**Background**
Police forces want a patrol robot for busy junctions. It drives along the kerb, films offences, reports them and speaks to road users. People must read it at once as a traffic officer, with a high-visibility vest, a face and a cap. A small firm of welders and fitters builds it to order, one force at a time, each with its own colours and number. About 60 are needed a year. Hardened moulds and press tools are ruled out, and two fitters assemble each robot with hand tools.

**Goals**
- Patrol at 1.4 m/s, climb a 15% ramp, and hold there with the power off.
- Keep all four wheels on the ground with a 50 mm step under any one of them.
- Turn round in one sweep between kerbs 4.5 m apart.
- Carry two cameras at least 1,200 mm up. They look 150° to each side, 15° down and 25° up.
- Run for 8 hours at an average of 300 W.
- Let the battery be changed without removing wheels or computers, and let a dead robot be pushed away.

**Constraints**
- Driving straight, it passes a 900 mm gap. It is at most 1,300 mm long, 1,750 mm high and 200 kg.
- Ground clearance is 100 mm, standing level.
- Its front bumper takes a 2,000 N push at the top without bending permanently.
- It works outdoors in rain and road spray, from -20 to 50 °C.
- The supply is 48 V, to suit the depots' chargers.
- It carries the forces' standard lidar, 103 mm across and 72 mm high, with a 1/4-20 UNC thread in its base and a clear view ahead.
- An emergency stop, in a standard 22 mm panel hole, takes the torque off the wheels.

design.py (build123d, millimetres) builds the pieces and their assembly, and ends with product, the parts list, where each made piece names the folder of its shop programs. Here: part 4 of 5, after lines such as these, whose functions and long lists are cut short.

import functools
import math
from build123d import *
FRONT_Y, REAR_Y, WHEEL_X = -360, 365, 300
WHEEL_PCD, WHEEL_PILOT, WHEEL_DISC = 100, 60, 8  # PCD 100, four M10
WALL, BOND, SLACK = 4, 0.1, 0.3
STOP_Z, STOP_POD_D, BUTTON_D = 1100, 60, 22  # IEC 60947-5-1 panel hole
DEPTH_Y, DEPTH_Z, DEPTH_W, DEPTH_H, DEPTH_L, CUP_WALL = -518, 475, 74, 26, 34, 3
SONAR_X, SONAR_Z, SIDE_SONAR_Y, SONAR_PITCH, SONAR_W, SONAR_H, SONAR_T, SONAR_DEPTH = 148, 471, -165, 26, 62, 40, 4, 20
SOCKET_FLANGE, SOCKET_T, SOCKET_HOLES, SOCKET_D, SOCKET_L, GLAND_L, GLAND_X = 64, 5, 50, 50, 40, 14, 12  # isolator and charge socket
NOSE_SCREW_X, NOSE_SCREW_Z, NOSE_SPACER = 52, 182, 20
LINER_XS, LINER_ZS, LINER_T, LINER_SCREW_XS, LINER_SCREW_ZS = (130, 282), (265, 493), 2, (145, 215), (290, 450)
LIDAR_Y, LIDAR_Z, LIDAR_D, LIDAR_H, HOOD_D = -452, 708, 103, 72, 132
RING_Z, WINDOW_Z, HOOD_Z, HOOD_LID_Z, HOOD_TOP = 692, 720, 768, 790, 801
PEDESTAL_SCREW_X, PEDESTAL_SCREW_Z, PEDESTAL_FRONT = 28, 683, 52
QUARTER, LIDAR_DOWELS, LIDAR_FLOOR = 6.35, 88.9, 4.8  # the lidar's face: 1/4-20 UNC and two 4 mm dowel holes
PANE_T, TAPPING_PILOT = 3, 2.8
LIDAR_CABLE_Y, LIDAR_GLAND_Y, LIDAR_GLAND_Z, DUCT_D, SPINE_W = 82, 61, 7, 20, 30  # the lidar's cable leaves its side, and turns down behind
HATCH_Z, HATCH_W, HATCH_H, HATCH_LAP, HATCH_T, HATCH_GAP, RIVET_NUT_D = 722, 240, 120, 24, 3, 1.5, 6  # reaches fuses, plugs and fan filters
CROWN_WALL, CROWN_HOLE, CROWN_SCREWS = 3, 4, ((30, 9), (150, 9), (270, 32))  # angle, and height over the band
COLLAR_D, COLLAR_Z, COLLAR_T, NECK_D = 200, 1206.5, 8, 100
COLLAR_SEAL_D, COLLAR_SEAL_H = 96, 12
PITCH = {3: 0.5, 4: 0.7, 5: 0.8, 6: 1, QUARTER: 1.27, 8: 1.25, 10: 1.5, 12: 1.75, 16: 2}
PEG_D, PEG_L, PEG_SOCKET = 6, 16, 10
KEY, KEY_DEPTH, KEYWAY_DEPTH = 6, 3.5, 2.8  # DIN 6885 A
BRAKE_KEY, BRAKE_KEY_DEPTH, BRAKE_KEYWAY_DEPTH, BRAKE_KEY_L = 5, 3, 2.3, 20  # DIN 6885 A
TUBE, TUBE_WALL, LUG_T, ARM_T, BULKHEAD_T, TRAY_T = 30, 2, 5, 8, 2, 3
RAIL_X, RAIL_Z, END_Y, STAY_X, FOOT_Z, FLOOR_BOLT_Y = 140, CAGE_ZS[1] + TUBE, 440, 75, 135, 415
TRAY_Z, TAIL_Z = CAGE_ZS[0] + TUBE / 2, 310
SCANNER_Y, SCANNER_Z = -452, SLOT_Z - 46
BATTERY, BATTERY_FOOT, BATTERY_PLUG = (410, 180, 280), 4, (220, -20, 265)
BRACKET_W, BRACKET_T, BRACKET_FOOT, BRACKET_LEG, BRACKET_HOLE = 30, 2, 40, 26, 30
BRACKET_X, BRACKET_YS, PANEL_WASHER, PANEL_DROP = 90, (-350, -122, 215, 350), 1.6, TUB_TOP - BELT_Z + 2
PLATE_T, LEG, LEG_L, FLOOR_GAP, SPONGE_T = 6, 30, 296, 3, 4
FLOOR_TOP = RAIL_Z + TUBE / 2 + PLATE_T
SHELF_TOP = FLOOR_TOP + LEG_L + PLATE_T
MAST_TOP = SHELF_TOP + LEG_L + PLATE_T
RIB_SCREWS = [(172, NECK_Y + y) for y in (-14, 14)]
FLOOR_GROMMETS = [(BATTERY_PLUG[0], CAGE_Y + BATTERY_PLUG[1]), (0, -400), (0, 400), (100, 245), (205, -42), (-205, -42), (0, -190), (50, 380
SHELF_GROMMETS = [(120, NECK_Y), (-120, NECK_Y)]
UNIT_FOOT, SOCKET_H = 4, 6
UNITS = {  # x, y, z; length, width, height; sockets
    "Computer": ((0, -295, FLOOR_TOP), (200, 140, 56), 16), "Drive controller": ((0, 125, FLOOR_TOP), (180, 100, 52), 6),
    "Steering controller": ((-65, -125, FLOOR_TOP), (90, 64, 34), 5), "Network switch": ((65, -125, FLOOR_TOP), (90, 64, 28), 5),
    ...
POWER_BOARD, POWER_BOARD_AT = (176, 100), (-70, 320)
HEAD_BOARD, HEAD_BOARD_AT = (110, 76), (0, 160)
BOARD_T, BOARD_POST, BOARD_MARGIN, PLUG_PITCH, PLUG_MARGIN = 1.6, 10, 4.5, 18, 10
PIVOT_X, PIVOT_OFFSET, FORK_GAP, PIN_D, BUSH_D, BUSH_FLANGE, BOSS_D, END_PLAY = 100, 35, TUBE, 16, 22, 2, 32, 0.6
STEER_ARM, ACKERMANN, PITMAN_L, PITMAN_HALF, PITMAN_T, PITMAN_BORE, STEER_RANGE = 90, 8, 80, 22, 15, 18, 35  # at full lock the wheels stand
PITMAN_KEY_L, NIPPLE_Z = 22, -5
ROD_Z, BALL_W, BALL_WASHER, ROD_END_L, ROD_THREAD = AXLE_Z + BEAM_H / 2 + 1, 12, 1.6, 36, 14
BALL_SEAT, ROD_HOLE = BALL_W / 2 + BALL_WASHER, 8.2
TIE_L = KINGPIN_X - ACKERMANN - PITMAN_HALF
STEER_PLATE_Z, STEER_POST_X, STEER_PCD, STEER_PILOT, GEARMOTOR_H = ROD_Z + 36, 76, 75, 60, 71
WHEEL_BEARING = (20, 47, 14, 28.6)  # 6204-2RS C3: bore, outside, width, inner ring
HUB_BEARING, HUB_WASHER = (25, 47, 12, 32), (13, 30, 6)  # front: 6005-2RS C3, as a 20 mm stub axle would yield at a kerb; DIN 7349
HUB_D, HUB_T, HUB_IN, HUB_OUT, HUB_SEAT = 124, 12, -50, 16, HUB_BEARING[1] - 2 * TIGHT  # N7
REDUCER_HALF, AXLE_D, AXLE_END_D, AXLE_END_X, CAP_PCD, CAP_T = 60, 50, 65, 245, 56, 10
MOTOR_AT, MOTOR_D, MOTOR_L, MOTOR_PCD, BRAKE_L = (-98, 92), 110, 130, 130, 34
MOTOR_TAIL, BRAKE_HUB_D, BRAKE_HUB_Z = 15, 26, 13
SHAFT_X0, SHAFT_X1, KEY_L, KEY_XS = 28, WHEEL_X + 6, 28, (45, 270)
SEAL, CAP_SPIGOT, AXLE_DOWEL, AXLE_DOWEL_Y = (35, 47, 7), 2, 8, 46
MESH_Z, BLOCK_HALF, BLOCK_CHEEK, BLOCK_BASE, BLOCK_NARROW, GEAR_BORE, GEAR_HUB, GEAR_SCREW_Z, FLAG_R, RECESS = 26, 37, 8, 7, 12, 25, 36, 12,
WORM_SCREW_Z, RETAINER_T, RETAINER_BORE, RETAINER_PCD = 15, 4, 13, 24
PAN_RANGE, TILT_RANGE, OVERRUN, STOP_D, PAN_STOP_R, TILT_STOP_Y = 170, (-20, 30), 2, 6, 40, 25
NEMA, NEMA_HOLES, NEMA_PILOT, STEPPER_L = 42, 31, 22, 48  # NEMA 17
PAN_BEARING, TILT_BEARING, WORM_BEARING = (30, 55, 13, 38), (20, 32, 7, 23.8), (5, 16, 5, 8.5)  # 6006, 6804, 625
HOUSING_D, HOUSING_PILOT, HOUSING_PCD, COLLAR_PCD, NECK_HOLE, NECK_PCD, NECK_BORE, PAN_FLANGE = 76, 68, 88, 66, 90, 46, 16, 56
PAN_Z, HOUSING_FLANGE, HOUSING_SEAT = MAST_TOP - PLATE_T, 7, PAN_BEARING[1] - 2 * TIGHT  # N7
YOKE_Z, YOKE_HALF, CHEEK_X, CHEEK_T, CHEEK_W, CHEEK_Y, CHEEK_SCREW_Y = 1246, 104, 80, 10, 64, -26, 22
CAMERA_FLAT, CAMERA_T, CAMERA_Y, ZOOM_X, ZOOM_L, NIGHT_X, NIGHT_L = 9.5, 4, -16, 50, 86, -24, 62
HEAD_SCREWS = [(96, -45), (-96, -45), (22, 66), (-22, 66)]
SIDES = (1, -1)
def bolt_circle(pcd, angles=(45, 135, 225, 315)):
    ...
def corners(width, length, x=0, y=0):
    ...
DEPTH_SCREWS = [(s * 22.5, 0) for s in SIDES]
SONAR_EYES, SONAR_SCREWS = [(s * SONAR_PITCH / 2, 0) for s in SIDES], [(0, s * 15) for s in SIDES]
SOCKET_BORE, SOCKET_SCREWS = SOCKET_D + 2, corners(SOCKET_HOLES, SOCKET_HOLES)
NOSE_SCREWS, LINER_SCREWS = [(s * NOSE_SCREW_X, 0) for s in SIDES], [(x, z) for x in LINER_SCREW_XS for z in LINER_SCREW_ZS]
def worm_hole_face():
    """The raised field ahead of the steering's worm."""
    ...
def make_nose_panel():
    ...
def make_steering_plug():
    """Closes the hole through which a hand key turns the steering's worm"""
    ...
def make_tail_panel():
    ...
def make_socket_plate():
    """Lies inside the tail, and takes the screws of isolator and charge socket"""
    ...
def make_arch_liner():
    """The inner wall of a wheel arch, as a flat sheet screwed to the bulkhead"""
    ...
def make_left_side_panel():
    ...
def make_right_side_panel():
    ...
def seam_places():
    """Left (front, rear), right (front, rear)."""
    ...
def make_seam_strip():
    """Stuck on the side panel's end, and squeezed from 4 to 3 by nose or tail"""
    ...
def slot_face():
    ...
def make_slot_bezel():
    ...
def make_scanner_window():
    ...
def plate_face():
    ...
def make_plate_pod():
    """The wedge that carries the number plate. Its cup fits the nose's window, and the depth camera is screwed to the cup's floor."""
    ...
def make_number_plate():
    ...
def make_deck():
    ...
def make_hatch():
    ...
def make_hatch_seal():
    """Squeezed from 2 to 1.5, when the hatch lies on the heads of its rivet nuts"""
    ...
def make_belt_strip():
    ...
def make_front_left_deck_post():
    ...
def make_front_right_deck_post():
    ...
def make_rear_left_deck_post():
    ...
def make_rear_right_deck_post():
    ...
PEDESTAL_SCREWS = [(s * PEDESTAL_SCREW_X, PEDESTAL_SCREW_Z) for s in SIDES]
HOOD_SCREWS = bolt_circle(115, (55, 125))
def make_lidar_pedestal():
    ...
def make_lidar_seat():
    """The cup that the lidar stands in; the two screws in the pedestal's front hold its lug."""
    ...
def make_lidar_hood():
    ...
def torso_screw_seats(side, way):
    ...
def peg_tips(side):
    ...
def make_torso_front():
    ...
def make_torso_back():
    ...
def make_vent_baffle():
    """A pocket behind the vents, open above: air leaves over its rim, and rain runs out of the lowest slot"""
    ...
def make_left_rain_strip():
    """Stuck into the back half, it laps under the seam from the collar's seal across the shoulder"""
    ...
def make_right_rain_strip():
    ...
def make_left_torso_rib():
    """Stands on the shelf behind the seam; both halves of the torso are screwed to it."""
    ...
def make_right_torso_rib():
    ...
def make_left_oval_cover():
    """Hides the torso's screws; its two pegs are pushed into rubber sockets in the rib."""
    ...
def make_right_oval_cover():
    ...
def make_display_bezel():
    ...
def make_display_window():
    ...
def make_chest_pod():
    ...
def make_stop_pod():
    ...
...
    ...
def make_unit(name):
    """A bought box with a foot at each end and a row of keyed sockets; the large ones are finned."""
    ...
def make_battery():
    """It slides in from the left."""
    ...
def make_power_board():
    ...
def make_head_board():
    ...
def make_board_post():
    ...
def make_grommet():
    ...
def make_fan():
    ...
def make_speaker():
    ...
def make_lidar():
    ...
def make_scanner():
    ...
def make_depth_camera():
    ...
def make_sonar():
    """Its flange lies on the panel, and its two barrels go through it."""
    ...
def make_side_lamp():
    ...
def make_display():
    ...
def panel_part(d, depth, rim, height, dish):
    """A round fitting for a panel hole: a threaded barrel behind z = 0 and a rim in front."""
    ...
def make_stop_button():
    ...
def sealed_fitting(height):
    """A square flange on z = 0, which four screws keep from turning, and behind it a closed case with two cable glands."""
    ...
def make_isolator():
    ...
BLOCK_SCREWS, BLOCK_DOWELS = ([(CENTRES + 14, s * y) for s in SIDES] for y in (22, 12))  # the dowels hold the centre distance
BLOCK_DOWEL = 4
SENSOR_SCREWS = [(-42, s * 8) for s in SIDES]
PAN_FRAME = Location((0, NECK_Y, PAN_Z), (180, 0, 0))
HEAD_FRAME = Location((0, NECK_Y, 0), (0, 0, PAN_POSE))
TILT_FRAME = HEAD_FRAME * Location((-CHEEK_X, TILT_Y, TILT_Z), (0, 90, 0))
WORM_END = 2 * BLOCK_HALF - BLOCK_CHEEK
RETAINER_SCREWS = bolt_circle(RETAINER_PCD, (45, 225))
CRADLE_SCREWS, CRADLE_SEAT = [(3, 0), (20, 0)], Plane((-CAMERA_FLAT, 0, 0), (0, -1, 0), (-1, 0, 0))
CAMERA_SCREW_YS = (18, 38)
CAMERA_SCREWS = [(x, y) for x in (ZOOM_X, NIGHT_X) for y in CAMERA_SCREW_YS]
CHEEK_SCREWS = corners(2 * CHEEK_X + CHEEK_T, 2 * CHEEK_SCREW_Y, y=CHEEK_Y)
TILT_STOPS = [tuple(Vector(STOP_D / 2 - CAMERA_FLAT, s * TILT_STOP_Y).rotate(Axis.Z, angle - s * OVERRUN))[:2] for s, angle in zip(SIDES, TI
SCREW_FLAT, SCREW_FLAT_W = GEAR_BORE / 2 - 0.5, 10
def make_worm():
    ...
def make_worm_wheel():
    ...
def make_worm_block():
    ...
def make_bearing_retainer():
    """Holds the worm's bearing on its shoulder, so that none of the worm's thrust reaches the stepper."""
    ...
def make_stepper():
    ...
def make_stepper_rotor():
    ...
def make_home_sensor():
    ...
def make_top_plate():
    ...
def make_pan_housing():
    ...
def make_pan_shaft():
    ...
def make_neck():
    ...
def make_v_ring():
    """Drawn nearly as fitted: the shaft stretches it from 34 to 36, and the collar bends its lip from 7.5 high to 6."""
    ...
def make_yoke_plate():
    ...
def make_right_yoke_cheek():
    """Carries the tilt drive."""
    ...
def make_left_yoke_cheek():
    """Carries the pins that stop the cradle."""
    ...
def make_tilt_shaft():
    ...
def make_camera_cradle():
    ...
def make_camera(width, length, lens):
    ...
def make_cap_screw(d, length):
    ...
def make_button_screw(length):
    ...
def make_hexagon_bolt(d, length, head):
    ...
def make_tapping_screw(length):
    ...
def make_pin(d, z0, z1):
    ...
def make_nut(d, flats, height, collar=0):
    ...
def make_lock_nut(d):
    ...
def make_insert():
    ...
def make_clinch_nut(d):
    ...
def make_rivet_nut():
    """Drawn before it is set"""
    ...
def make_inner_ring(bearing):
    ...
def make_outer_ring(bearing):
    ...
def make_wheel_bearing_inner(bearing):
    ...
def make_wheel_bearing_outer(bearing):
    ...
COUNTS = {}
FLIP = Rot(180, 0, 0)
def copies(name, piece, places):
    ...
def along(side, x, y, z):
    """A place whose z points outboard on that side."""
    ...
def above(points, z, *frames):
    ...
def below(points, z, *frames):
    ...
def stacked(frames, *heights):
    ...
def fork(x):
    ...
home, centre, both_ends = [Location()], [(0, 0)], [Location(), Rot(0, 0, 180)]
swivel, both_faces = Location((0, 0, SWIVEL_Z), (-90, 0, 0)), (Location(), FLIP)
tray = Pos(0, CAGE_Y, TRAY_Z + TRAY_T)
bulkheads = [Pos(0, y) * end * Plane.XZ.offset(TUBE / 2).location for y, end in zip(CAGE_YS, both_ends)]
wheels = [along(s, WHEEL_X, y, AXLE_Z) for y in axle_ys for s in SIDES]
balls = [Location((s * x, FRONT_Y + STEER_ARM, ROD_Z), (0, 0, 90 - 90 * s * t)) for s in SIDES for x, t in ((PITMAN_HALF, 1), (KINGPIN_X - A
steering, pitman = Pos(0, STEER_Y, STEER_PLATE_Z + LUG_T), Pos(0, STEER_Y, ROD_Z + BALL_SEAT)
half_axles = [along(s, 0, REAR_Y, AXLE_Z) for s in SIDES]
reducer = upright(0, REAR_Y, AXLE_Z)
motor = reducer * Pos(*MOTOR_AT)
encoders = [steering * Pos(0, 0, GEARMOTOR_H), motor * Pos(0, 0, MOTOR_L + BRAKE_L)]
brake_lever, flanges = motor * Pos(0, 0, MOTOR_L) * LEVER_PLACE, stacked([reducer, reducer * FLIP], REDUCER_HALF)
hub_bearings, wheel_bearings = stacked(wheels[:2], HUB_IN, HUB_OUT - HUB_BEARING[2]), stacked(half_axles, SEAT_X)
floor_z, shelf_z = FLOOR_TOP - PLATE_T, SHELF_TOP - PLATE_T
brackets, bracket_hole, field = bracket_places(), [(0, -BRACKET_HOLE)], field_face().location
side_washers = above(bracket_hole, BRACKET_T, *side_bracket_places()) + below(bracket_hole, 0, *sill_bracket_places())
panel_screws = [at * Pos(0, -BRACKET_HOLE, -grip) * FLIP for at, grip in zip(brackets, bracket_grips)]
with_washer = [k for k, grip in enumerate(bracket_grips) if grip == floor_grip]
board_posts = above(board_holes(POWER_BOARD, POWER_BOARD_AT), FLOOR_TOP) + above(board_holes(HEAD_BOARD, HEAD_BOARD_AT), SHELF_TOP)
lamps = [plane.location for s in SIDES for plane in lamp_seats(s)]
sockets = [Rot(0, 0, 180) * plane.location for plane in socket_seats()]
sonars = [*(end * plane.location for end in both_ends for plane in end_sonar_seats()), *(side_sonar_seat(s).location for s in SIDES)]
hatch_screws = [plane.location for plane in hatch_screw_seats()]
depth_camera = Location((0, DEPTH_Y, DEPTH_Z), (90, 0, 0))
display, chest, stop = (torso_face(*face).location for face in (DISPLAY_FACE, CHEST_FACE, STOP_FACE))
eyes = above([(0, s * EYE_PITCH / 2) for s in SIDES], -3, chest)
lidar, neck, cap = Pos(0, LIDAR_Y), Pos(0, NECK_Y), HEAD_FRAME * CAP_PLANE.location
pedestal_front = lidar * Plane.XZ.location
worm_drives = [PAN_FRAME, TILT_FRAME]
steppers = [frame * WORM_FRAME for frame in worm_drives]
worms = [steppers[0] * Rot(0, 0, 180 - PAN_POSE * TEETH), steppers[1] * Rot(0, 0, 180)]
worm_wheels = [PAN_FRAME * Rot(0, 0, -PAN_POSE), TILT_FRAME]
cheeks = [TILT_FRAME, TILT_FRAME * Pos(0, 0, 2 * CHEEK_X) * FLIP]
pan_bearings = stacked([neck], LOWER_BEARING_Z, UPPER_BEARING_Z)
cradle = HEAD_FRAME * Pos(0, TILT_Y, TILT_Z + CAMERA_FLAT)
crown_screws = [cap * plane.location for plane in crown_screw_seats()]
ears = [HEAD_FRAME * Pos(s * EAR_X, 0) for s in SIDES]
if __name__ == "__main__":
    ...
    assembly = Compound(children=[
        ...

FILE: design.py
        *copies("Hub spacer", make_hub_spacer(), stacked(wheels[:2], HUB_IN + HUB_BEARING[2])),  # Hub spacer
        *copies("Hub bearing inner", make_wheel_bearing_inner(HUB_BEARING), hub_bearings),  # Hub bearing inner
        *copies("Hub bearing outer", make_wheel_bearing_outer(HUB_BEARING), hub_bearings),  # Hub bearing outer
        *copies("Wheel bearing inner", make_wheel_bearing_inner(WHEEL_BEARING), wheel_bearings),  # Wheel bearing inner
        *copies("Wheel bearing outer", make_wheel_bearing_outer(WHEEL_BEARING), wheel_bearings),  # Wheel bearing outer
        *copies("Steering post", make_steering_post(), above(STEER_POSTS, -LUG_T - STEER_POST_L, steering)),  # Steering post
        *copies("Steering plate", make_steering_plate(), stacked([steering], -LUG_T)),  # Steering plate
        *copies("Steering plate screw, thread lock", make_cap_screw(8, 20), above(STEER_POSTS, 0, steering)),  # Steering plate screw, thread lock
        *copies("Steering gearmotor", make_steering_gearmotor(), [steering]),  # Steering gearmotor
        *copies("Steering output", make_steering_output(), [steering]),  # Steering output
        *copies("Motor screw", make_cap_screw(6, 16), below(bolt_circle(STEER_PCD), -LUG_T, steering) + above(MOTOR_BOLTS, 8, motor)),  # Motor screw
        *copies("Steering encoder", make_encoder(), encoders[:1]),  # Steering encoder
        *copies("Drive encoder", make_encoder(), encoders[1:]),  # Drive encoder
        *copies("Encoder magnet", make_encoder_magnet(), stacked(encoders, 1)),  # Encoder magnet
        *copies("Encoder screw", make_cap_screw(4, 10), above(bolt_circle(52, (0, 180)), 4, *encoders)),  # Encoder screw
        *copies("Pitman arm", make_pitman_arm(), [pitman]),  # Pitman arm
        *copies("Pitman key", make_key(PITMAN_KEY_L), [pitman * Pos(PITMAN_BORE / 2 - KEY_DEPTH, 0, PITMAN_T / 2)]),  # Pitman key
        *copies("Set screw", make_pin(5, -6, 0), [pitman * Location((0, -PITMAN_BORE / 2 - 5.98, PITMAN_T / 2), (90, 0, 0)), *(at * Location((0, -SCREW_FLAT - 6, GEAR_SCREW_Z), (90, 0, 0)) for at in worm_wheels)]),  # Set screw
        *copies("Tie rod", make_tie_rod(), [along(s, PITMAN_HALF + TIE_L / 2, FRONT_Y + STEER_ARM, ROD_Z) for s in SIDES]),  # Tie rod
        *copies("Rod end", make_rod_end(), balls),  # Rod end
        *copies("Rod end ball", make_rod_end_ball(), balls),  # Rod end ball
        *copies("Jam nut", make_nut(8, 13, 4), [at * along(1, ROD_END_L, 0, 0) for at in balls]),  # Jam nut
        *copies("Pitman bolt", make_hexagon_bolt(8, 40, 5.3), below(centre, -BALL_W / 2, *balls[::2])),  # Pitman bolt
        *copies("Arm bolt", make_cap_screw(8, 35), stacked(balls[1::2], BALL_W / 2)),  # Arm bolt
        *copies("Rod end washer", sleeve(8.4, 16, BALL_WASHER), [at * turn * Pos(0, 0, BALL_W / 2) for at, turn in zip(balls, 2 * both_faces)]),  # Rod end washer
        *copies("Rod end nut", make_lock_nut(8), [at * turn * Pos(0, 0, BALL_SEAT + grip) for at, (turn, grip) in zip(balls, 2 * ((Location(), PITMAN_T), (FLIP, ARM_T)))]),  # Rod end nut
        *copies("Reducer case", make_reducer_case(), [reducer]),  # Reducer case
        *copies("Reducer side gear", side_gear(68), half_axles[:1]),  # Reducer side gear
        *copies("Reducer crown gear", side_gear(140), half_axles[1:]),  # Reducer crown gear
        *copies("Reducer input", make_reducer_input(), [motor]),  # Reducer input
        *copies("Motor stator", make_motor_stator(), [motor]),  # Motor stator
        *copies("Motor rotor", make_motor_rotor(), [motor]),  # Motor rotor
        *copies("Motor brake", make_motor_brake(), stacked([motor], MOTOR_L)),  # Motor brake
        *copies("Brake disc", make_brake_disc(), stacked([motor], MOTOR_L)),  # Brake disc
        *copies("Brake key", make_key(BRAKE_KEY_L, BRAKE_KEY), [motor * Pos(MOTOR_TAIL / 2 - BRAKE_KEY_DEPTH, 0, MOTOR_L + BRAKE_HUB_Z)]),  # Brake key
        *copies("Brake lever", make_brake_lever(), [brake_lever]),  # Brake lever
        *copies("Brake screw", make_cap_screw(4, 10), above(bolt_circle(98), MOTOR_L + 4, motor)),  # Brake screw
        *copies("Axle tube", make_axle_tube(), half_axles),  # Axle tube
        *copies("Axle flange", make_axle_flange(), flanges),  # Axle flange
        *copies("Flange dowel", make_pin(AXLE_DOWEL, 0, 16), above([(0, AXLE_DOWEL_Y)], -10, *flanges)),  # Flange dowel
        *copies("Flange screw", make_cap_screw(8, 20), above(AXLE_BOLTS, ARM_T, *flanges)),  # Flange screw
        *copies("Rear arm", make_rear_arm(), stacked([reducer], *(s * PIVOT_X - ARM_T / 2 for s in SIDES))),  # Rear arm
        *copies("Rear damper lug", make_rear_damper_lug(), stacked([reducer], *fork(RAIL_X))),  # Rear damper lug
        *copies("Half shaft", make_half_shaft(), half_axles),  # Half shaft
        *copies("Shaft key", make_key(KEY_L), [at * Pos(10 - KEY_DEPTH, 0, x) for at in half_axles for x in KEY_XS]),  # Shaft key
        *copies("Bearing cap", make_bearing_cap(), stacked(half_axles, AXLE_END_X)),  # Bearing cap
        *copies("Shaft seal", sleeve(*SEAL), stacked(half_axles, AXLE_END_X + CAP_T - SEAL[2])),  # Shaft seal
        *copies("Bearing cap screw", make_cap_screw(4, 20), above(CAP_BOLTS, AXLE_END_X + CAP_T, *half_axles)),  # Bearing cap screw
        *copies("Rear hub", make_rear_hub(), wheels[2:]),  # Rear hub
        *copies("Hub plate", make_hub_plate(), stacked(wheels[2:], WHEEL_DISC)),  # Hub plate
        *copies("Hub screw, thread lock", make_cap_screw(10, 20), stacked(wheels[2:], WHEEL_DISC + LUG_T)),  # Hub screw, thread lock
        *copies("Rim", make_rim(), wheels),  # Rim
        *copies("Tyre", make_tyre(), wheels),  # Tyre
        *copies("Wheel bolt", make_cap_screw(10, 20), above(WHEEL_BOLTS, WHEEL_DISC, *wheels)),  # Wheel bolt
        *copies("Battery", make_battery(), [tray]),  # Battery
        *copies("Battery screw", make_cap_screw(6, 16), above(BATTERY_SCREWS, TRAY_Z + TRAY_T + BATTERY_FOOT)),  # Battery screw
        *copies("Battery nut", make_clinch_nut(6), below(BATTERY_SCREWS, TRAY_Z)),  # Battery nut
        *copies("Floor plate", make_floor_plate(), stacked(home, floor_z)),  # Floor plate
        *copies("Floor seal", make_floor_seal(), stacked(home, floor_z)),  # Floor seal
        *copies("Floor bolt", make_cap_screw(8, 50), above(FLOOR_BOLTS, FLOOR_TOP) + below(LOWER_LEGS, floor_z - TUBE)),  # Floor bolt
        *copies("Floor nut", make_lock_nut(8), below(FLOOR_BOLTS, floor_z - TUBE)),  # Floor nut
        *copies("Mast leg", make_mast_leg(), above(LOWER_LEGS, FLOOR_TOP) + above(UPPER_LEGS, SHELF_TOP)),  # Mast leg
        *copies("Shelf", make_shelf(), stacked(home, shelf_z)),  # Shelf
        *copies("Top plate", make_top_plate(), stacked([neck], PAN_Z)),  # Top plate
        *copies("Mast screw", make_cap_screw(8, 20), below(UPPER_LEGS, shelf_z) + above(LOWER_LEGS, SHELF_TOP) + above(UPPER_LEGS, MAST_TOP)),  # Mast screw
        *copies("Grommet", make_grommet(), above(FLOOR_GROMMETS, FLOOR_TOP) + above(SHELF_GROMMETS, SHELF_TOP)),  # Grommet
        *copies("Computer", make_unit("Computer"), [Pos(UNITS["Computer"][0])]),  # Computer
        *copies("Drive controller", make_unit("Drive controller"), [Pos(UNITS["Drive controller"][0])]),  # Drive controller
        *copies("Steering controller", make_unit("Steering controller"), [Pos(UNITS["Steering controller"][0])]),  # Steering controller
        *copies("Network switch", make_unit("Network switch"), [Pos(UNITS["Network switch"][0])]),  # Network switch
        *copies("Inertial unit", make_unit("Inertial unit"), [Pos(UNITS["Inertial unit"][0])]),  # Inertial unit
        *copies("Converter", make_unit("Converter"), [Pos(UNITS["Converter"][0])]),  # Converter
        *copies("Contactor", make_unit("Contactor"), [Pos(UNITS["Contactor"][0])]),  # Contactor
        *copies("Main fuse", make_unit("Main fuse"), [Pos(UNITS["Main fuse"][0])]),  # Main fuse
        *copies("Fuse block", make_unit("Fuse block"), [Pos(UNITS["Fuse block"][0])]),  # Fuse block
        *copies("Charge diode", make_unit("Charge diode"), [Pos(UNITS["Charge diode"][0])]),  # Charge diode
        *copies("Charge fuse", make_unit("Charge fuse"), [Pos(UNITS["Charge fuse"][0])]),  # Charge fuse
        *copies("Safety relay", make_unit("Safety relay"), [Pos(UNITS["Safety relay"][0])]),  # Safety relay
        *copies("Lidar interface", make_unit("Lidar interface"), [Pos(UNITS["Lidar interface"][0])]),  # Lidar interface
        *copies("Image module", make_unit("Image module"), [Pos(UNITS["Image module"][0])]),  # Image module
        *copies("Router", make_unit("Router"), [Pos(UNITS["Router"][0])]),  # Router
        *copies("Unit screw", make_cap_screw(4, 10), above(unit_screws(FLOOR_TOP) + SPEAKER_SCREWS, FLOOR_TOP + UNIT_FOOT)),  # Unit screw
        *copies("Shelf unit screw", make_cap_screw(4, 10), above(unit_screws(SHELF_TOP), SHELF_TOP + UNIT_FOOT)),  # Shelf unit screw
        *copies("Fan", make_fan(), above(FANS, FLOOR_TOP)),  # Fan
        *copies("Fan screw", make_cap_screw(4, 35), above(FAN_SCREWS, FLOOR_TOP + 29)),  # Fan screw
        *copies("Speaker", make_speaker(), above(SPEAKERS, FLOOR_TOP)),  # Speaker
        *copies("Power board", make_power_board(), above([POWER_BOARD_AT], FLOOR_TOP + BOARD_POST)),  # Power board
        *copies("Head board", make_head_board(), above([HEAD_BOARD_AT], SHELF_TOP + BOARD_POST)),  # Head board
        *copies("Board post", make_board_post(), board_posts),  # Board post
        *copies("Board screw", make_cap_screw(3, 8), stacked(board_posts, BOARD_POST + BOARD_T)),  # Board screw
        *copies("Nose panel", make_nose_panel(), home),  # Nose panel
        *copies("Tail panel", make_tail_panel(), both_ends[1:]),  # Tail panel
        *copies("Left side panel", make_left_side_panel(), home),  # Left side panel
        *copies("Right side panel", make_right_side_panel(), home),  # Right side panel
        *copies("Seam strip", make_seam_strip(), seam_places()),  # Seam strip
        *copies("Panel bracket", make_panel_bracket(), bracket_places()),  # Panel bracket
        *copies("Side bracket", make_side_bracket(), side_bracket_places()),  # Side bracket
        *copies("Sill bracket", make_sill_bracket(), sill_bracket_places()),  # Sill bracket
        *copies("Clinch nut", make_clinch_nut(4), above(bracket_hole, BRACKET_T, *brackets) + above(side_nuts(), FLOOR_TOP)),  # Clinch nut
        *copies("Panel washer", sleeve(4.3, 12, PANEL_WASHER), stacked([panel_screws[k] for k in with_washer], -PANEL_WASHER) + side_washers),  # Panel washer
        *copies("Panel screw", make_cap_screw(4, 12), panel_screws + stacked(side_washers, PANEL_WASHER)),  # Panel screw
        *copies("Nose spacer", sleeve(4.3, 8, NOSE_SPACER), below(NOSE_SCREWS, -WALL, field)),  # Nose spacer
        *copies("Nose screw", make_button_screw(30), above(NOSE_SCREWS, 0, field)),  # Nose screw
        *copies("Steering plug", make_steering_plug(), [worm_hole_face().location]),  # Steering plug
        *copies("Arch liner", make_arch_liner(), [at * Rot(0, turn, 0) * Pos(0, 0, -LINER_T / 2) for at in stacked(bulkheads, BULKHEAD_T + LINER_T / 2) for turn in (0, 180)]),  # Arch liner
        *copies("Liner screw", make_tapping_screw(13), above(both_sides(*LINER_SCREWS), BULKHEAD_T + LINER_T, *bulkheads)),  # Liner screw
        *copies("Slot bezel", make_slot_bezel(), home),  # Slot bezel
        *copies("Scanner window", make_scanner_window(), stacked([slot_face().location], -PANE_T)),  # Scanner window
        *copies("Scanner", make_scanner(), [Pos(0, SCANNER_Y, SCANNER_Z)]),  # Scanner
        *copies("Scanner screw", make_cap_screw(4, 10), below(SCANNER_SCREWS, SCANNER_Z - TRAY_T)),  # Scanner screw
        *copies("Plate pod", make_plate_pod(), home),  # Plate pod
        *copies("Number plate", make_number_plate(), [plate_face().location]),  # Number plate
        *copies("Depth camera", make_depth_camera(), [depth_camera]),  # Depth camera
        *copies("Depth camera screw", make_cap_screw(3, 8), below(DEPTH_SCREWS, -DEPTH_L - CUP_WALL, depth_camera)),  # Depth camera screw
        *copies("Sonar", make_sonar(), sonars),  # Sonar
        *copies("Sonar screw", make_tapping_screw(13), above(SONAR_SCREWS, SONAR_T, *sonars)),  # Sonar screw
        *copies("Blue lamp", make_side_lamp(), lamps[::2]),  # Blue lamp
        *copies("Red lamp", make_side_lamp(), lamps[1::2]),  # Red lamp
        *copies("Isolator", make_isolator(), sockets[:1]),  # Isolator
        *copies("Charge socket", sealed_fitting(18), sockets[1:]),  # Charge socket
        *copies("Socket plate", make_socket_plate(), stacked(sockets[:1], -WALL - PLATE_T)),  # Socket plate
        *copies("Socket screw", make_button_screw(16), above(SOCKET_SCREWS, SOCKET_T, *sockets)),  # Socket screw
        *copies("Panel nut", make_nut(BUTTON_D, 26, 4), below(centre, -WALL - BOND, *lamps) + below(centre, -WALL, stop) + below(centre, -11, *eyes)),  # Panel nut
        *copies("Deck", make_deck(), home),  # Deck
        *copies("Rivet nut", make_rivet_nut(), hatch_screws),  # Rivet nut
        *copies("Hatch seal", make_hatch_seal(), home),  # Hatch seal
        *copies("Hatch", make_hatch(), home),  # Hatch
        *copies("Hatch screw", make_button_screw(12), stacked(hatch_screws, HATCH_GAP + HATCH_T)),  # Hatch screw
        *copies("Belt strip", make_belt_strip(), home),  # Belt strip
        *copies("Front left deck post", make_front_left_deck_post(), home),  # Front left deck post
        *copies("Front right deck post", make_front_right_deck_post(), home),  # Front right deck post
        *copies("Rear left deck post", make_rear_left_deck_post(), home),  # Rear left deck post
        *copies("Rear right deck post", make_rear_right_deck_post(), home),  # Rear right deck post
        *copies("Deck insert", make_insert(), below(DECK_POSTS, FLOOR_TOP)),  # Deck insert
        *copies("Deck screw", make_cap_screw(4, 12), below(DECK_POSTS, floor_z)),  # Deck screw
        *copies("Lidar pedestal", make_lidar_pedestal(), [lidar]),  # Lidar pedestal
        *copies("Cable bush", sleeve(5, DUCT_D + 0.8, 10), below([(0, LIDAR_CABLE_Y)], RING_Z + 1, lidar)),  # Cable bush
        *copies("Lidar seat", make_lidar_seat(), [lidar]),  # Lidar seat
        *copies("Lidar", make_lidar(), stacked([lidar], LIDAR_Z)),  # Lidar
        *copies("Lidar washer", sleeve(6.4, 12, 1.6), below(centre, LIDAR_Z - LIDAR_FLOOR, lidar)),  # Lidar washer
        *copies("Lidar screw, thread lock", make_cap_screw(QUARTER, 2 * QUARTER), below(centre, LIDAR_Z - LIDAR_FLOOR - 1.6, lidar)),  # Lidar screw, thread lock
        *copies("Lidar hood", make_lidar_hood(), [lidar]),  # Lidar hood
        *copies("Hood screw", make_tapping_screw(32), below(HOOD_SCREWS, LIDAR_Z - 6, lidar)),  # Hood screw
        *copies("Pedestal insert", make_insert(), above(PEDESTAL_SCREWS, PEDESTAL_FRONT - 4, pedestal_front)),  # Pedestal insert
        *copies("Pedestal screw", make_button_screw(10), above(PEDESTAL_SCREWS, PEDESTAL_FRONT, pedestal_front)),  # Pedestal screw
        *copies("Left torso rib", make_left_torso_rib(), home),  # Left torso rib
        *copies("Right torso rib", make_right_torso_rib(), home),  # Right torso rib
        *copies("Rib screw, thread lock", make_cap_screw(4, 12), above(both_sides(*RIB_SCREWS), SHELF_TOP + 6)),  # Rib screw, thread lock
        *copies("Rib insert", make_insert(), [plane.offset(-WALL - BOND).location for s in SIDES for way in SIDES for plane in torso_screw_seats(s, way)]),  # Rib insert
        *copies("Peg socket", sleeve(PEG_D - 0.3, PEG_SOCKET + 0.4, 10), [plane.location for s in SIDES for plane in peg_tips(s)]),  # Peg socket
        *copies("Torso front", make_torso_front(), home),  # Torso front
        *copies("Torso back", make_torso_back(), home),  # Torso back
        *copies("Vent baffle", make_vent_baffle(), home),  # Vent baffle
        *copies("Left rain strip", make_left_rain_strip(), home),  # Left rain strip
        *copies("Right rain strip", make_right_rain_strip(), home),  # Right rain strip
        *copies("Torso screw", make_button_screw(10), [plane.location for s in SIDES for way in SIDES for plane in torso_screw_seats(s, way)]),  # Torso screw
        *copies("Left oval cover", make_left_oval_cover(), home),  # Left oval cover
        *copies("Right oval cover", make_right_oval_cover(), home),  # Right oval cover
        *copies("Display bezel", make_display_bezel(), home),  # Display bezel
        *copies("Display window", make_display_window(), stacked([display], -PANE_T)),  # Display window
        *copies("Display", make_display(), stacked([display], -16)),  # Display
        *copies("Chest pod", make_chest_pod(), home),  # Chest pod
        *copies("Chest camera", panel_part(BUTTON_D, 24, 25, 3, 14), eyes[:1]),  # Chest camera
        *copies("Call button", panel_part(BUTTON_D, 24, 27, 4, 18), eyes[1:]),  # Call button
        *copies("Stop pod", make_stop_pod(), home),  # Stop pod
        *copies("Stop button", make_stop_button(), [stop]),  # Stop button
        *copies("Pan housing", make_pan_housing(), [neck]),  # Pan housing
        *copies("Housing screw", make_cap_screw(4, 12), above(bolt_circle(HOUSING_PCD), MAST_TOP + HOUSING_FLANGE, neck)),  # Housing screw
        *copies("Pan bearing inner", make_inner_ring(PAN_BEARING), pan_bearings),  # Pan bearing inner
        *copies("Pan bearing outer", make_outer_ring(PAN_BEARING), pan_bearings),  # Pan bearing outer
        *copies("Collar", make_collar(), stacked([neck], COLLAR_Z)),  # Collar

        *copies("Collar seal", make_collar_seal(), stacked([neck], COLLAR_Z - COLLAR_SEAL_H)),  # Collar seal
        *copies("Collar screw, thread lock", make_cap_screw(4, 16), above(bolt_circle(COLLAR_PCD), COLLAR_Z + COLLAR_T, neck)),  # Collar screw, thread lock
        *copies("Pan shaft", make_pan_shaft(), [HEAD_FRAME * Rot(0, 0, 180)]),  # Pan shaft
        *copies("Neck seal", make_v_ring(), stacked([neck], COLLAR_Z + COLLAR_T)),  # Neck seal
        *copies("Pan shim", sleeve(GEAR_BORE, 35, 2), stacked([neck], PAN_Z - RECESS)),  # Pan shim
        *copies("Worm wheel", make_worm_wheel(), worm_wheels),  # Worm wheel
        *copies("Home pin", make_pin(3, 0, 20), above([(-FLAG_R, 0)], 9, *worm_wheels)),  # Home pin
        *copies("Worm block", make_worm_block(), worm_drives),  # Worm block
        *copies("Pan block screw", make_cap_screw(4, 12), below(BLOCK_SCREWS, -PLATE_T, PAN_FRAME)),  # Pan block screw
        *copies("Tilt block screw", make_cap_screw(4, 16), below(BLOCK_SCREWS, -CHEEK_T, TILT_FRAME)),  # Tilt block screw
        *copies("Block dowel", make_pin(BLOCK_DOWEL, 0, 12), above(BLOCK_DOWELS, -PLATE_T, *worm_drives)),  # Block dowel
        *copies("Worm", make_worm(), worms),  # Worm
        *copies("Worm set screw", make_pin(3, -4, 0), [at * along(1, 6, 0, WORM_SCREW_Z) for at in worms]),  # Worm set screw
        *copies("Worm bearing inner", make_inner_ring(WORM_BEARING), stacked(steppers, WORM_END)),  # Worm bearing inner
        *copies("Worm bearing outer", make_outer_ring(WORM_BEARING), stacked(steppers, WORM_END)),  # Worm bearing outer
        *copies("Bearing retainer", make_bearing_retainer(), stacked(steppers, WORM_END - RETAINER_T)),  # Bearing retainer
        *copies("Retainer screw", make_cap_screw(3, 12), above(RETAINER_SCREWS, 2 * BLOCK_HALF, *steppers)),  # Retainer screw
        *copies("Worm nut", make_lock_nut(4), stacked(worms, WORM_END + WORM_BEARING[2])),  # Worm nut
        *copies("Stepper", make_stepper(), steppers),  # Stepper
        *copies("Stepper rotor", make_stepper_rotor(), worms),  # Stepper rotor
        *copies("Stepper screw", make_cap_screw(3, 12), above(corners(NEMA_HOLES, NEMA_HOLES), BLOCK_CHEEK, *steppers)),  # Stepper screw
        *copies("Home sensor", make_home_sensor(), worm_drives),  # Home sensor
        *copies("Sensor screw", make_cap_screw(3, 8), above(SENSOR_SCREWS, 4, *worm_drives)),  # Sensor screw
        *copies("Neck", make_neck(), [HEAD_FRAME]),  # Neck
        *copies("Pan stop pin", make_pin(STOP_D, 0, 20), below([(0, -PAN_STOP_R)], YOKE_Z, HEAD_FRAME)),  # Pan stop pin
        *copies("Tilt stop pin", make_pin(STOP_D, 0, 24), above(TILT_STOPS, -CHEEK_T, cheeks[1])),  # Tilt stop pin
        *copies("Yoke plate", make_yoke_plate(), stacked([HEAD_FRAME], YOKE_Z)),  # Yoke plate
        *copies("Neck screw", make_cap_screw(4, 20), above(bolt_circle(NECK_PCD), YOKE_Z + PLATE_T, HEAD_FRAME)),  # Neck screw
        *copies("Right yoke cheek", make_right_yoke_cheek(), cheeks[:1]),  # Right yoke cheek
        *copies("Left yoke cheek", make_left_yoke_cheek(), cheeks[1:]),  # Left yoke cheek
        *copies("Cheek screw", make_cap_screw(4, 16), below(CHEEK_SCREWS, YOKE_Z, HEAD_FRAME)),  # Cheek screw
        *copies("Tilt bearing inner", make_inner_ring(TILT_BEARING), stacked(cheeks, -TILT_BEARING[2])),  # Tilt bearing inner
        *copies("Tilt bearing outer", make_outer_ring(TILT_BEARING), stacked(cheeks, -TILT_BEARING[2])),  # Tilt bearing outer
        *copies("Tilt shaft", make_tilt_shaft(), [TILT_FRAME]),  # Tilt shaft
        *copies("Camera cradle", make_camera_cradle(), [cradle]),  # Camera cradle
        *copies("Cradle screw", make_cap_screw(4, 12), above(CRADLE_SCREWS, CAMERA_T, cradle)),  # Cradle screw
        *copies("Zoom camera", make_camera(50, ZOOM_L, 44), [cradle * Pos(ZOOM_X, 0, CAMERA_T)]),  # Zoom camera
        *copies("Night camera", make_camera(44, NIGHT_L, 38), [cradle * Pos(NIGHT_X, 0, CAMERA_T)]),  # Night camera
        *copies("Camera screw", make_cap_screw(4, 10), below(CAMERA_SCREWS, 0, cradle)),  # Camera screw
        *copies("Head front", make_head_front(), [HEAD_FRAME]),  # Head front
        *copies("Left jaw", make_left_jaw(), [HEAD_FRAME]),  # Left jaw
        *copies("Right jaw", make_right_jaw(), [HEAD_FRAME]),  # Right jaw
        *copies("Head back", make_head_back(), [HEAD_FRAME]),  # Head back
        *copies("Left head strip", make_left_head_strip(), [HEAD_FRAME]),  # Left head strip
        *copies("Right head strip", make_right_head_strip(), [HEAD_FRAME]),  # Right head strip
        *copies("Head insert", make_insert(), above(HEAD_SCREWS, YOKE_Z, HEAD_FRAME)),  # Head insert
        *copies("Head screw", make_cap_screw(4, 12), above(HEAD_SCREWS, YOKE_Z + PLATE_T, HEAD_FRAME)),  # Head screw
        *copies("Window tape", make_window_tape(), [HEAD_FRAME]),  # Window tape
        *copies("Face window", make_face_window(), [HEAD_FRAME]),  # Face window
        *copies("Ear trim", make_ear_trim(), ears),  # Ear trim
        *copies("Ear lens", make_ear_lens(), ears),  # Ear lens
        *copies("Cap insert", make_insert(), above(sorted(CAP_SCREWS, key=lambda p: p[1]), 0, cap)),  # Cap insert
        *copies("Front cap band", make_front_cap_band(), [cap]),  # Front cap band
        *copies("Rear cap band", make_rear_cap_band(), [cap]),  # Rear cap band
        *copies("Band screw", make_cap_screw(4, 10), above(CAP_SCREWS, 3, cap)),  # Band screw
        *copies("Cap peak", make_cap_peak(), [HEAD_FRAME]),  # Cap peak
        *copies("Cap crown", make_cap_crown(), [cap]),  # Cap crown
        *copies("Crown washer", sleeve(CROWN_HOLE, 9, 1), crown_screws),  # Crown washer
        *copies("Crown screw", make_tapping_screw(13), stacked(crown_screws, 0.85)),  # Crown screw
    ])

    def every(*names):
        return [f"{name}-{k + 1}" for name in names for k in range(COUNTS[name])]

    def some(name, *numbers):
        return [f"{name}-{k}" for k in numbers]

    def share(k, parts, *names):
        """The k-th of so many equal runs of each piece's copies, counted from 0."""
        return [copy for name in names for copy in every(name)[k * COUNTS[name] // parts:(k + 1) * COUNTS[name] // parts]]

    def made(material, finish, *names):
        return {name: {"folder": name.lower().replace(" ", "_"), "material": material, "finish": finish} for name in names}

    def standard(size, *names):
        return {name: {"bought": size} for name in names}

    def bought(what, finish, material, grams, *threads, **more):
        return {"bought": what, "finish": finish, "material": material, "grams": grams, **({"threads": sum(threads, [])} if threads else {}), **more}

    def threaded(d, points, z0, z1, male=False):
        return [{"male": male, "d": d, "pitch": PITCH.get(d, 1), "from": [x, y, z0], "to": [x, y, z1]} for x, y in points]

    barrel = lambda depth: threaded(BUTTON_D, centre, 0, -depth, male=True)
    damper_name = "hydraulic shock absorber, 0.6 kN s/m, with spring seats, rubber bump stop and spherical bearings in its eyes, 248 mm between eyes when open, stroke 60 mm"
    rod_end_name = "rod end SI8, M8, sealed"
    gearmotor_name = "DC servo motor 48 V 220 W with self-locking worm gear 100:1, size 40, 45 N m, and torque limiter 70 N m, IP65, hexagon socket 6 in the worm's free end"
    brake_name = "spring-applied brake 8 N m, 12 V 20 W, IP65, with keyed hub 15, latching hand release and release switch"
    reducer_name, motor_name = "transaxle reducer gearbox 32:1 with differential, oil bath", "brushless motor 48 V 1000 W, 3000 rpm, 3.2 N m, IP65, with keyed tail shaft 15"
    stepper_name, pan_bearing_name = "NEMA 17 stepper motor 0.45 N m 1.2 A", "ball bearing 6006-2RS C3, 30 x 55 x 13"
    wheel_name, wheel_bearing_name = "wheel: pneumatic turf tyre 16 x 6.50-8 on a cast rim", "ball bearing 6204-2RS C3, 20 x 47 x 14"
    hub_bearing_name = "ball bearing 6005-2RS C3, 25 x 47 x 12"
    # Every screw in a metal thread without a lock nut gets medium thread lock, though only those with a short or plastic grip say so
    # Grommets are drawn open; they are packed with sealing putty once the cables are in
    pieces = {
        **made("mild steel S235", "black paint", "Cross tube", "Sill", "Post", "Rail", "Crush tube", "End tube", "Nose stay", "Tail stay", "Foot plate", "Tail plate", "Battery tray",
               "Bulkhead", "Pivot lug", "Upper damper lug", "Scanner shelf", "Nose strap", "Battery guide", "Battery stop", "Steering plate"),
        **made("structural steel S355", "black paint", "Pivot boss", "Axle beam", "Front arm", "Kingpin lug", "Front damper lug", "Knuckle", "Stub axle",
               "Steering arm", "Steering post", "Axle tube", "Axle flange", "Rear arm", "Rear damper lug", "Link tube", "Swivel housing", "Swivel spindle",
               "Bumper plate", "Bumper gusset", "Bumper hoop", "Bottom bumper bar", "Middle bumper bar", "Top bumper bar"),
        **made("structural steel S355", "zinc steel", "Pitman arm", "Hub plate", "Hub spacer", "Front hub", "Rear hub", "Bearing cap", "Tie rod"),
        **made("steel C45", "blackened steel", "Kingpin", "Worm"),
        **made("steel C45", "zinc steel", "Pan shaft"),
        **made("alloy steel 42CrMo4", "blackened steel", "Half shaft"),
        **made("stainless steel 303", "stainless steel", "Pivot sleeve"),
        **made("phosphor bronze", "bronze", "Bush", "Worm wheel"),
        **made("spring steel", "#14183c paint", "Spring"),
        **made("aluminium 5052-H32", "aluminium", "Floor plate", "Shelf", "Top plate", "Yoke plate", "Right yoke cheek", "Left yoke cheek",
               "Camera cradle", "Bearing retainer", "Panel bracket", "Side bracket", "Sill bracket", "Socket plate"),
        **made("aluminium 6063-T6", "aluminium", "Mast leg"),
        **made("aluminium 6061-T6", "aluminium", "Pan housing", "Worm block", "Tilt shaft"),
        **made("aluminium 6061-T6", "black paint", "Neck"),
        **made("ABS", "white paint", "Nose panel", "Tail panel", "Left side panel", "Right side panel", "Deck", "Cap crown"),
        **made("ABS", "#dbe65a paint", "Torso front", "Torso back"),
        **made("PC", "#14141a plastic", "Face window"),
        **made("acrylic", "#101012 plastic", "Scanner window"),  # the black filter grade that passes the scanner's infrared
        **made("acrylic", "#3c3d46 plastic", "Display window"),
        **made("ABS", "white plastic", "Number plate", "Arch liner"),
        **made("PA12", "white paint", "Plate pod", "Lidar pedestal", "Lidar seat", "Lidar hood", "Left oval cover", "Right oval cover", "Head front", "Head back", "Left jaw", "Right jaw", "Hatch"),
        **made("PA12", "grey plastic", "Front left deck post", "Front right deck post", "Rear left deck post", "Rear right deck post", "Left torso rib", "Right torso rib", "Vent baffle"),
        **made("PA12", "black paint", "Slot bezel", "Display bezel", "Chest pod", "Stop pod", "Collar", "Ear trim", "Cap peak"),
        **made("PA12", "#cfe3e6 paint", "Ear lens"),  # a painted blank, with no lamp behind it
        **made("PA12", "#23267f paint", "Front cap band", "Rear cap band"),
        **made("FR4", "green plastic", "Power board", "Head board"),
        **standard("ISO4762 M3x8", "Board screw", "Sensor screw", "Depth camera screw"),
        **standard("ISO4762 M3x12", "Stepper screw", "Retainer screw"),
        **standard("ISO4762 M4x10", "Encoder screw", "Brake screw", "Unit screw", "Shelf unit screw", "Scanner screw", "Camera screw", "Band screw"),
        **standard("ISO4762 M4x12", "Panel screw", "Deck screw", "Rib screw, thread lock", "Housing screw", "Pan block screw", "Cradle screw", "Head screw"),
        **standard("ISO4762 M4x16", "Collar screw, thread lock", "Tilt block screw", "Cheek screw"),
        **standard("ISO4762 M4x20", "Bearing cap screw", "Neck screw"),
        **standard("ISO4762 M4x35", "Fan screw"),
        **standard("ISO4762 M6x16", "Motor screw", "Battery screw"),
        **standard("ISO4762 M8x20", "Steering plate screw, thread lock", "Flange screw", "Mast screw"),
        **standard("ISO4762 M8x25", "Bumper screw"),
        **standard("ISO4762 M8x35", "Arm bolt"),
        **standard("ISO4017 M8x40", "Pitman bolt"),
        **standard("ISO4762 M8x50", "Floor bolt"),
        **standard("ISO4762 M10x20", "Hub screw, thread lock", "Wheel bolt"),
        **standard("ISO4762 M10x55", "Pivot bolt"),
        **standard("ISO4762 M10x90", "Kingpin bolt"),
        **standard("ISO7380 M4x10", "Pedestal screw", "Torso screw"),
        **standard("ISO7380 M4x12", "Hatch screw"),
        **standard("ISO7380 M4x16", "Socket screw"),
        **standard("ISO7380 M4x30", "Nose screw"),
        **standard("TAPPING 3.5x32", "Hood screw"),
        **standard("TAPPING 3.5x13", "Crown screw", "Sonar screw", "Liner screw"),
        **standard("ISO4026 M5x6", "Set screw"),
        **standard("ISO4026 M3x4", "Worm set screw"),
        **standard("ISO10511 M4", "Worm nut"),
        **standard("ISO7040 M8", "Rod end nut", "Floor nut"),
        **standard("ISO7040 M10", "Pivot nut", "Kingpin nut"),
        **standard("ISO7040 M12", "Axle nut"),
        **standard("ISO7040 M16", "Spindle nut"),
        **standard("ISO4035 M8", "Jam nut"),
        **standard("ISO7089 M6", "Lidar washer"),
        **standard("ISO7089 M8", "Rod end washer"),
        **standard("ISO2338 3x20", "Home pin"),
        **standard("ISO2338 4x12", "Block dowel"),
        **standard("ISO2338 6x20", "Pan stop pin"),
        **standard("ISO2338 6x24", "Tilt stop pin"),
        **standard("ISO2338 8x16", "Flange dowel"),
        **standard("INSERT M4x8", "Deck insert", "Pedestal insert", "Rib insert", "Head insert", "Cap insert"),
        **standard("CLINCH M4", "Clinch nut"),
        **standard("CLINCH M6", "Battery nut"),
        **standard("BEARING 6804", "Tilt bearing inner", "Tilt bearing outer"),
        **standard("BEARING 625", "Worm bearing inner", "Worm bearing outer"),
        "Pan bearing inner": bought(pan_bearing_name, "steel", "steel", 45),
        "Pan bearing outer": bought(pan_bearing_name, "steel", "steel", 72),
        "Wheel bearing inner": bought(wheel_bearing_name, "steel", "steel", 46),
        "Wheel bearing outer": bought(wheel_bearing_name, "steel", "steel", 60),
        "Hub bearing inner": bought(hub_bearing_name, "steel", "steel", 35),
        "Hub bearing outer": bought(hub_bearing_name, "steel", "steel", 45),
        "Swivel bush": bought("plain bush ISO 3547 40 x 44 x 30, wrapped bronze with grease pockets", "bronze", "phosphor bronze", 66),
        "Swivel seal": bought("sealing ring G 40 x 47 x 4", "black rubber", "rubber NBR", 3),
        "Swivel thrust washer": bought("self-lubricating thrust washer 40 x 55 x 2", "black plastic", "POM", 3),
        "Pivot bush": bought("self-lubricating plain bush ISO 3547 16 x 18 x 20, bronze back with PTFE lining", "bronze", "phosphor bronze", 9),
        "Pivot seal": bought("sealing ring G 16 x 22 x 3", "black rubber", "rubber NBR", 1),
        "Pivot thrust washer": bought("self-lubricating thrust washer 16 x 30 x 1", "black plastic", "POM", 0.7),
        "Spindle washer": bought("large washer DIN 440 R 17.5 x 56 x 5", "zinc steel", "steel", 87),
        "Nose spacer": bought("spacer sleeve 4.3 x 8 x 20", "aluminium", "aluminium", 2),
        "Panel washer": bought("hardened thick washer DIN 7349 4.3 x 12 x 1.6", "zinc steel", "steel", 1.2),
        "Rivet nut": bought("blind rivet nut M4 for plastics, grip 3 to 5", "aluminium", "aluminium", 0.7, threaded(4, centre, HATCH_GAP - BOND, -11)),
        "Pan shim": bought("shim ring DIN 988 25 x 35 x 2", "steel", "steel", 7),
        "Hub washer": bought("hardened thick washer DIN 7349 13 x 30 x 6", "zinc steel", "steel", 27),
        **{name: bought("grease nipple DIN 71412 A M6", "zinc steel", "steel", 3, threaded(6, centre, 0, -5.5, male=True)) for name in ("Grease nipple", "Swivel grease nipple")},
        "Lidar screw, thread lock": bought("socket cap screw 1/4-20 UNC x 1/2", "stainless steel", "stainless steel", 6, threaded(QUARTER, centre, 0, -2 * QUARTER, male=True)),
        "Pitman key": bought("parallel key DIN 6885 A 6 x 6 x 22", "steel", "steel", 6),
        "Shaft key": bought("parallel key DIN 6885 A 6 x 6 x 28", "steel", "steel", 8),
        "Brake key": bought("parallel key DIN 6885 A 5 x 5 x 20", "steel", "steel", 4),
        "Shaft seal": bought("radial shaft seal 35 x 47 x 7 with dust lip", "black rubber", "rubber NBR", 9),
        "Neck seal": bought("V-ring seal VA-38, for shafts of 36 to 38", "black rubber", "rubber NBR", 4),
        "Grommet": bought("open cable grommet for a 36 mm hole", "black rubber", "rubber EPDM", 4, flexible=True),
        "Peg socket": bought("rubber push-in socket for a 6 mm peg", "black rubber", "rubber EPDM", 1),
        "Crown washer": bought("rubber washer 4 x 9 x 1", "black rubber", "rubber EPDM", 0.1),
        "Window tape": bought("double-sided acrylic foam tape 5 x 0.8", "black rubber", "foam", 2),
        "Floor seal": bought("self-adhesive EPDM sponge strip 6 x 4", "black rubber", "foam", 12),
        **{f"{hand} rain strip": bought("self-adhesive EPDM strip 20 x 2", "black rubber", "rubber EPDM", 10) for hand in ("Left", "Right")},
        **{f"{hand} head strip": bought("self-adhesive EPDM strip 10 x 2", "black rubber", "rubber EPDM", 4) for hand in ("Left", "Right")},
        "Seam strip": bought("self-adhesive white EPDM sponge strip 3 x 4", "white rubber", "foam", 0.3),
        "Collar seal": bought("self-adhesive closed-cell EPDM sponge ring 76 x 96 x 12", "black rubber", "foam", 5),
        "Hatch seal": bought("self-adhesive EPDM sponge strip 8 x 2", "black rubber", "foam", 2),
        "Cable bush": bought("slit cable grommet 20 x 10 for a 5 mm cable", "black rubber", "rubber EPDM", 4),
        "Tube plug": bought("end plug for a 22 x 4 tube", "black rubber", "rubber EPDM", 5),
        "Steering plug": bought("ribbed push-in plug for a 20 mm hole", "black rubber", "rubber EPDM", 4),
        "Belt strip": bought("self-adhesive EPDM rubbing strip 16 x 4", "black rubber", "rubber EPDM", 260, flexible=True),
        "Board post": bought("brass spacer M3 x 10, male and female", "brass", "brass", 2, threaded(3, centre, 0, -PLATE_T, male=True), threaded(3, centre, BOARD_POST, BOARD_POST - 8)),
        "Panel nut": bought("panel nut M22 x 1", "black plastic", "PA6", 2, threaded(BUTTON_D, centre, 0, 4)),
        "Damper body": bought(damper_name, "black paint", "steel", 520),
        "Damper rod": bought(damper_name, "black paint", "steel", 330),
        "Bump stop": bought(damper_name, "black rubber", "rubber NR", 32),  # 55 Shore A
        "Damper ball": bought(damper_name, "steel", "steel", 29),
        "Damper shim": bought("shim ring DIN 988 10 x 16 x 0.3, stainless", "stainless steel", "stainless steel", 0.3),
        "Rod end": bought(rod_end_name, "zinc steel", "steel", 34, [{"male": False, "d": 8, "pitch": PITCH[8], "from": [ROD_END_L, 0, 0], "to": [ROD_END_L - 17, 0, 0]}]),
        "Rod end ball": bought(rod_end_name, "steel", "steel", 10),
        "Steering gearmotor": bought(gearmotor_name, "dark grey paint", "aluminium", 5250, threaded(6, bolt_circle(STEER_PCD), 0, 12), threaded(4, bolt_circle(52, (0, 180)), GEARMOTOR_H, GEARMOTOR_H - 10)),
        "Steering output": bought(gearmotor_name, "steel", "steel", 250),
        "Steering encoder": bought("absolute magnetic encoder, 12 bit, 5 V, IP67", "black plastic", "aluminium", 70),
        "Drive encoder": bought("incremental magnetic encoder with index and UVW commutation outputs, 1024 pulses, 5 V, IP67", "black plastic", "aluminium", 70),
        "Encoder magnet": bought("diametral encoder magnet in a hub for an 8 mm shaft", "aluminium", "aluminium", 5),
        "Reducer case": bought(reducer_name, "dark grey paint", "aluminium", 3600, threaded(6, [(MOTOR_AT[0] + x, MOTOR_AT[1] + y) for x, y in MOTOR_BOLTS], 0, -12),
                               *(threaded(8, AXLE_BOLTS, s * REDUCER_HALF, s * (REDUCER_HALF - 16)) for s in SIDES)),
        "Reducer side gear": bought(reducer_name, "steel", "steel", 600),
        "Reducer crown gear": bought(reducer_name, "steel", "steel", 1900),
        "Reducer input": bought(reducer_name, "steel", "steel", 1100),
        "Motor stator": bought(motor_name, "black paint", "steel", 4300, threaded(4, bolt_circle(98), MOTOR_L, MOTOR_L - 10)),
        "Motor rotor": bought(motor_name, "steel", "steel", 1800),
        "Motor brake": bought(brake_name, "zinc steel", "steel", 1100, threaded(4, bolt_circle(52, (0, 180)), BRAKE_L, BRAKE_L - 10)),
        "Brake disc": bought(brake_name, "steel", "steel", 150),
        "Brake lever": bought(brake_name, "#c0281e paint", "steel", 35),
        "Rim": bought(wheel_name, "aluminium", "aluminium", 2200),
        "Tyre": bought(wheel_name, "black rubber", "rubber NR", 3800),
        "Battery": bought("lithium battery pack 48 V 80 Ah, IP67, with BMS protection, thermistor, 125 A fuse and touch-safe 120 A plug", "dark grey paint", "steel", 28000),
        "Computer": bought("fanless computer 12 V 45 W with CAN, serial, audio amplifier and digital outputs", "dark grey paint", "aluminium", 2400),
        "Drive controller": bought("brushless motor controller 48 V 60 A peak, CAN, safe torque off", "aluminium", "aluminium", 1100),
        "Steering controller": bought("DC servo controller 48 V 10 A, CAN, safe torque off", "black paint", "aluminium", 260),
        "Network switch": bought("gigabit Ethernet hub, 12 V 4 W", "dark grey paint", "steel", 220),
        "Inertial unit": bought("inertial measurement unit, USB 5 V", "#c0281e paint", "aluminium", 60),
        "Converter": bought("DC converter 48 V to 12 V, 25 A up to 60 C, current-limited", "aluminium", "aluminium", 520),
        "Contactor": bought("two-pole DC contactor 100 A with mirror contact and precharge resistors, coil 12 V 6 W", "black plastic", "PBT-GF30 V0", 560),
        "Main fuse": bought("fuse holder with fuse 58 V 80 A, two lugs on its load stud", "black plastic", "PBT-GF30 V0", 70),
        "Charge fuse": bought("fuse holder with fuse 58 V 30 A", "black plastic", "PBT-GF30 V0", 45),
        "Fuse block": bought("fuse block with 100 A return bar, and fuses 58 V of 10 and 15 A", "black plastic", "PBT-GF30 V0", 190),
        "Charge diode": bought("ideal diode module 80 V 40 A", "aluminium", "aluminium", 60),
        "Safety relay": bought("two-channel safety relay 12 V 3 W, contacts 6 A, with cross-fault, feedback and watchdog inputs", "#e0c020 plastic", "PA6-GF30 V0", 190),
        "Lidar interface": bought("interface box of the lidar: 12 V and Ethernet in, one lead out", "black plastic", "ABS", 90),
        "Image module": bought("image recognition computer 12 V 20 W", "black paint", "aluminium", 550),
        "Router": bought("4G and Wi-Fi router with satellite positioning and two antennas, 12 V 6 W", "black paint", "aluminium", 280),
        "Fan": bought("fan 80 x 25 with dust filter and finger guard, 12 V 2 W", "black plastic", "PBT-GF30", 95),
        "Speaker": bought("waterproof loudspeaker 4 ohm 15 W", "black plastic", "ABS", 260),
        "Lidar": bought("16-line 3D lidar, 103 x 72, 12 V 8 W", "#1c1650 plastic", "aluminium", 830, threaded(QUARTER, centre, 0, 7.1)),
        "Scanner": bought("2D laser scanner 12 V 3 W, IP67", "black plastic", "PC", 130, threaded(4, [(x, 0) for x, _ in SCANNER_SCREWS], 0, 10)),
        "Depth camera": bought("sealed depth camera, USB 5 V", "black plastic", "aluminium", 70, threaded(3, DEPTH_SCREWS, -DEPTH_L, 7 - DEPTH_L)),
        "Sonar": bought("sealed twin ultrasonic sensor 5 V, flange mounted", "#d8d8d8 plastic", "ABS", 35),
        "Blue lamp": bought("blue LED flasher 12 V 2 W, M22 stem", "#1f4fb0 plastic", "PC", 35, barrel(14)),
        "Red lamp": bought("red LED flasher 12 V 2 W, M22 stem", "#c8502d plastic", "PC", 35, barrel(14)),
        "Isolator": bought("battery isolator switch 60 V 100 A, IP67 front and back, four-hole flange with gasket, terminals enclosed behind cable glands", "#c0281e plastic", "PA6-GF30 V0", 220),
        "Charge socket": bought("charge socket 60 V 25 A with cap and two inhibit contacts that the plug opens, IP67 front and back, four-hole flange with gasket, cable glands",
                                "black plastic", "PA6-GF30 V0", 150),
        "Stop button": bought("emergency stop button 22 mm, two break contacts", "#c0281e plastic", "PA6-GF30 V0", 55, barrel(45)),
        "Call button": bought("sealed push button 22 mm", "stainless steel", "stainless steel", 30, barrel(24)),
        "Chest camera": bought("wide-angle camera with microphone, USB 5 V, M22 barrel", "dark grey paint", "aluminium", 28, barrel(24)),
        "Display": bought("LCD display module 6.5 inch, 12 V 4 W, with adhesive gasket", "black plastic", "ABS", 210),
        "Stepper": bought(stepper_name, "black paint", "steel", 290, threaded(3, corners(NEMA_HOLES, NEMA_HOLES), 0, -4.5)),
        "Stepper rotor": bought(stepper_name, "steel", "steel", 80),
        "Home sensor": bought("slotted optical home switch 5 V", "black plastic", "PBT-GF30", 3),
        "Zoom camera": bought("30x zoom block camera, 1080p, 12 V 5 W", "black paint", "aluminium", 300, threaded(4, [(0, y) for y in CAMERA_SCREW_YS], 0, 8)),
        "Night camera": bought("low-light near-infrared camera, 1080p, 12 V 2 W", "black paint", "aluminium", 160, threaded(4, [(0, y) for y in CAMERA_SCREW_YS], 0, 8)),
    }

    hands, corner_names = ("left", "right"), ("front left", "front right", "rear left", "rear right")
    hinge_parts, pivot_parts = ("Pivot bolt", "Pivot nut"), ("Pivot boss", "Pivot bush", "Pivot seal", "Pivot thrust washer")
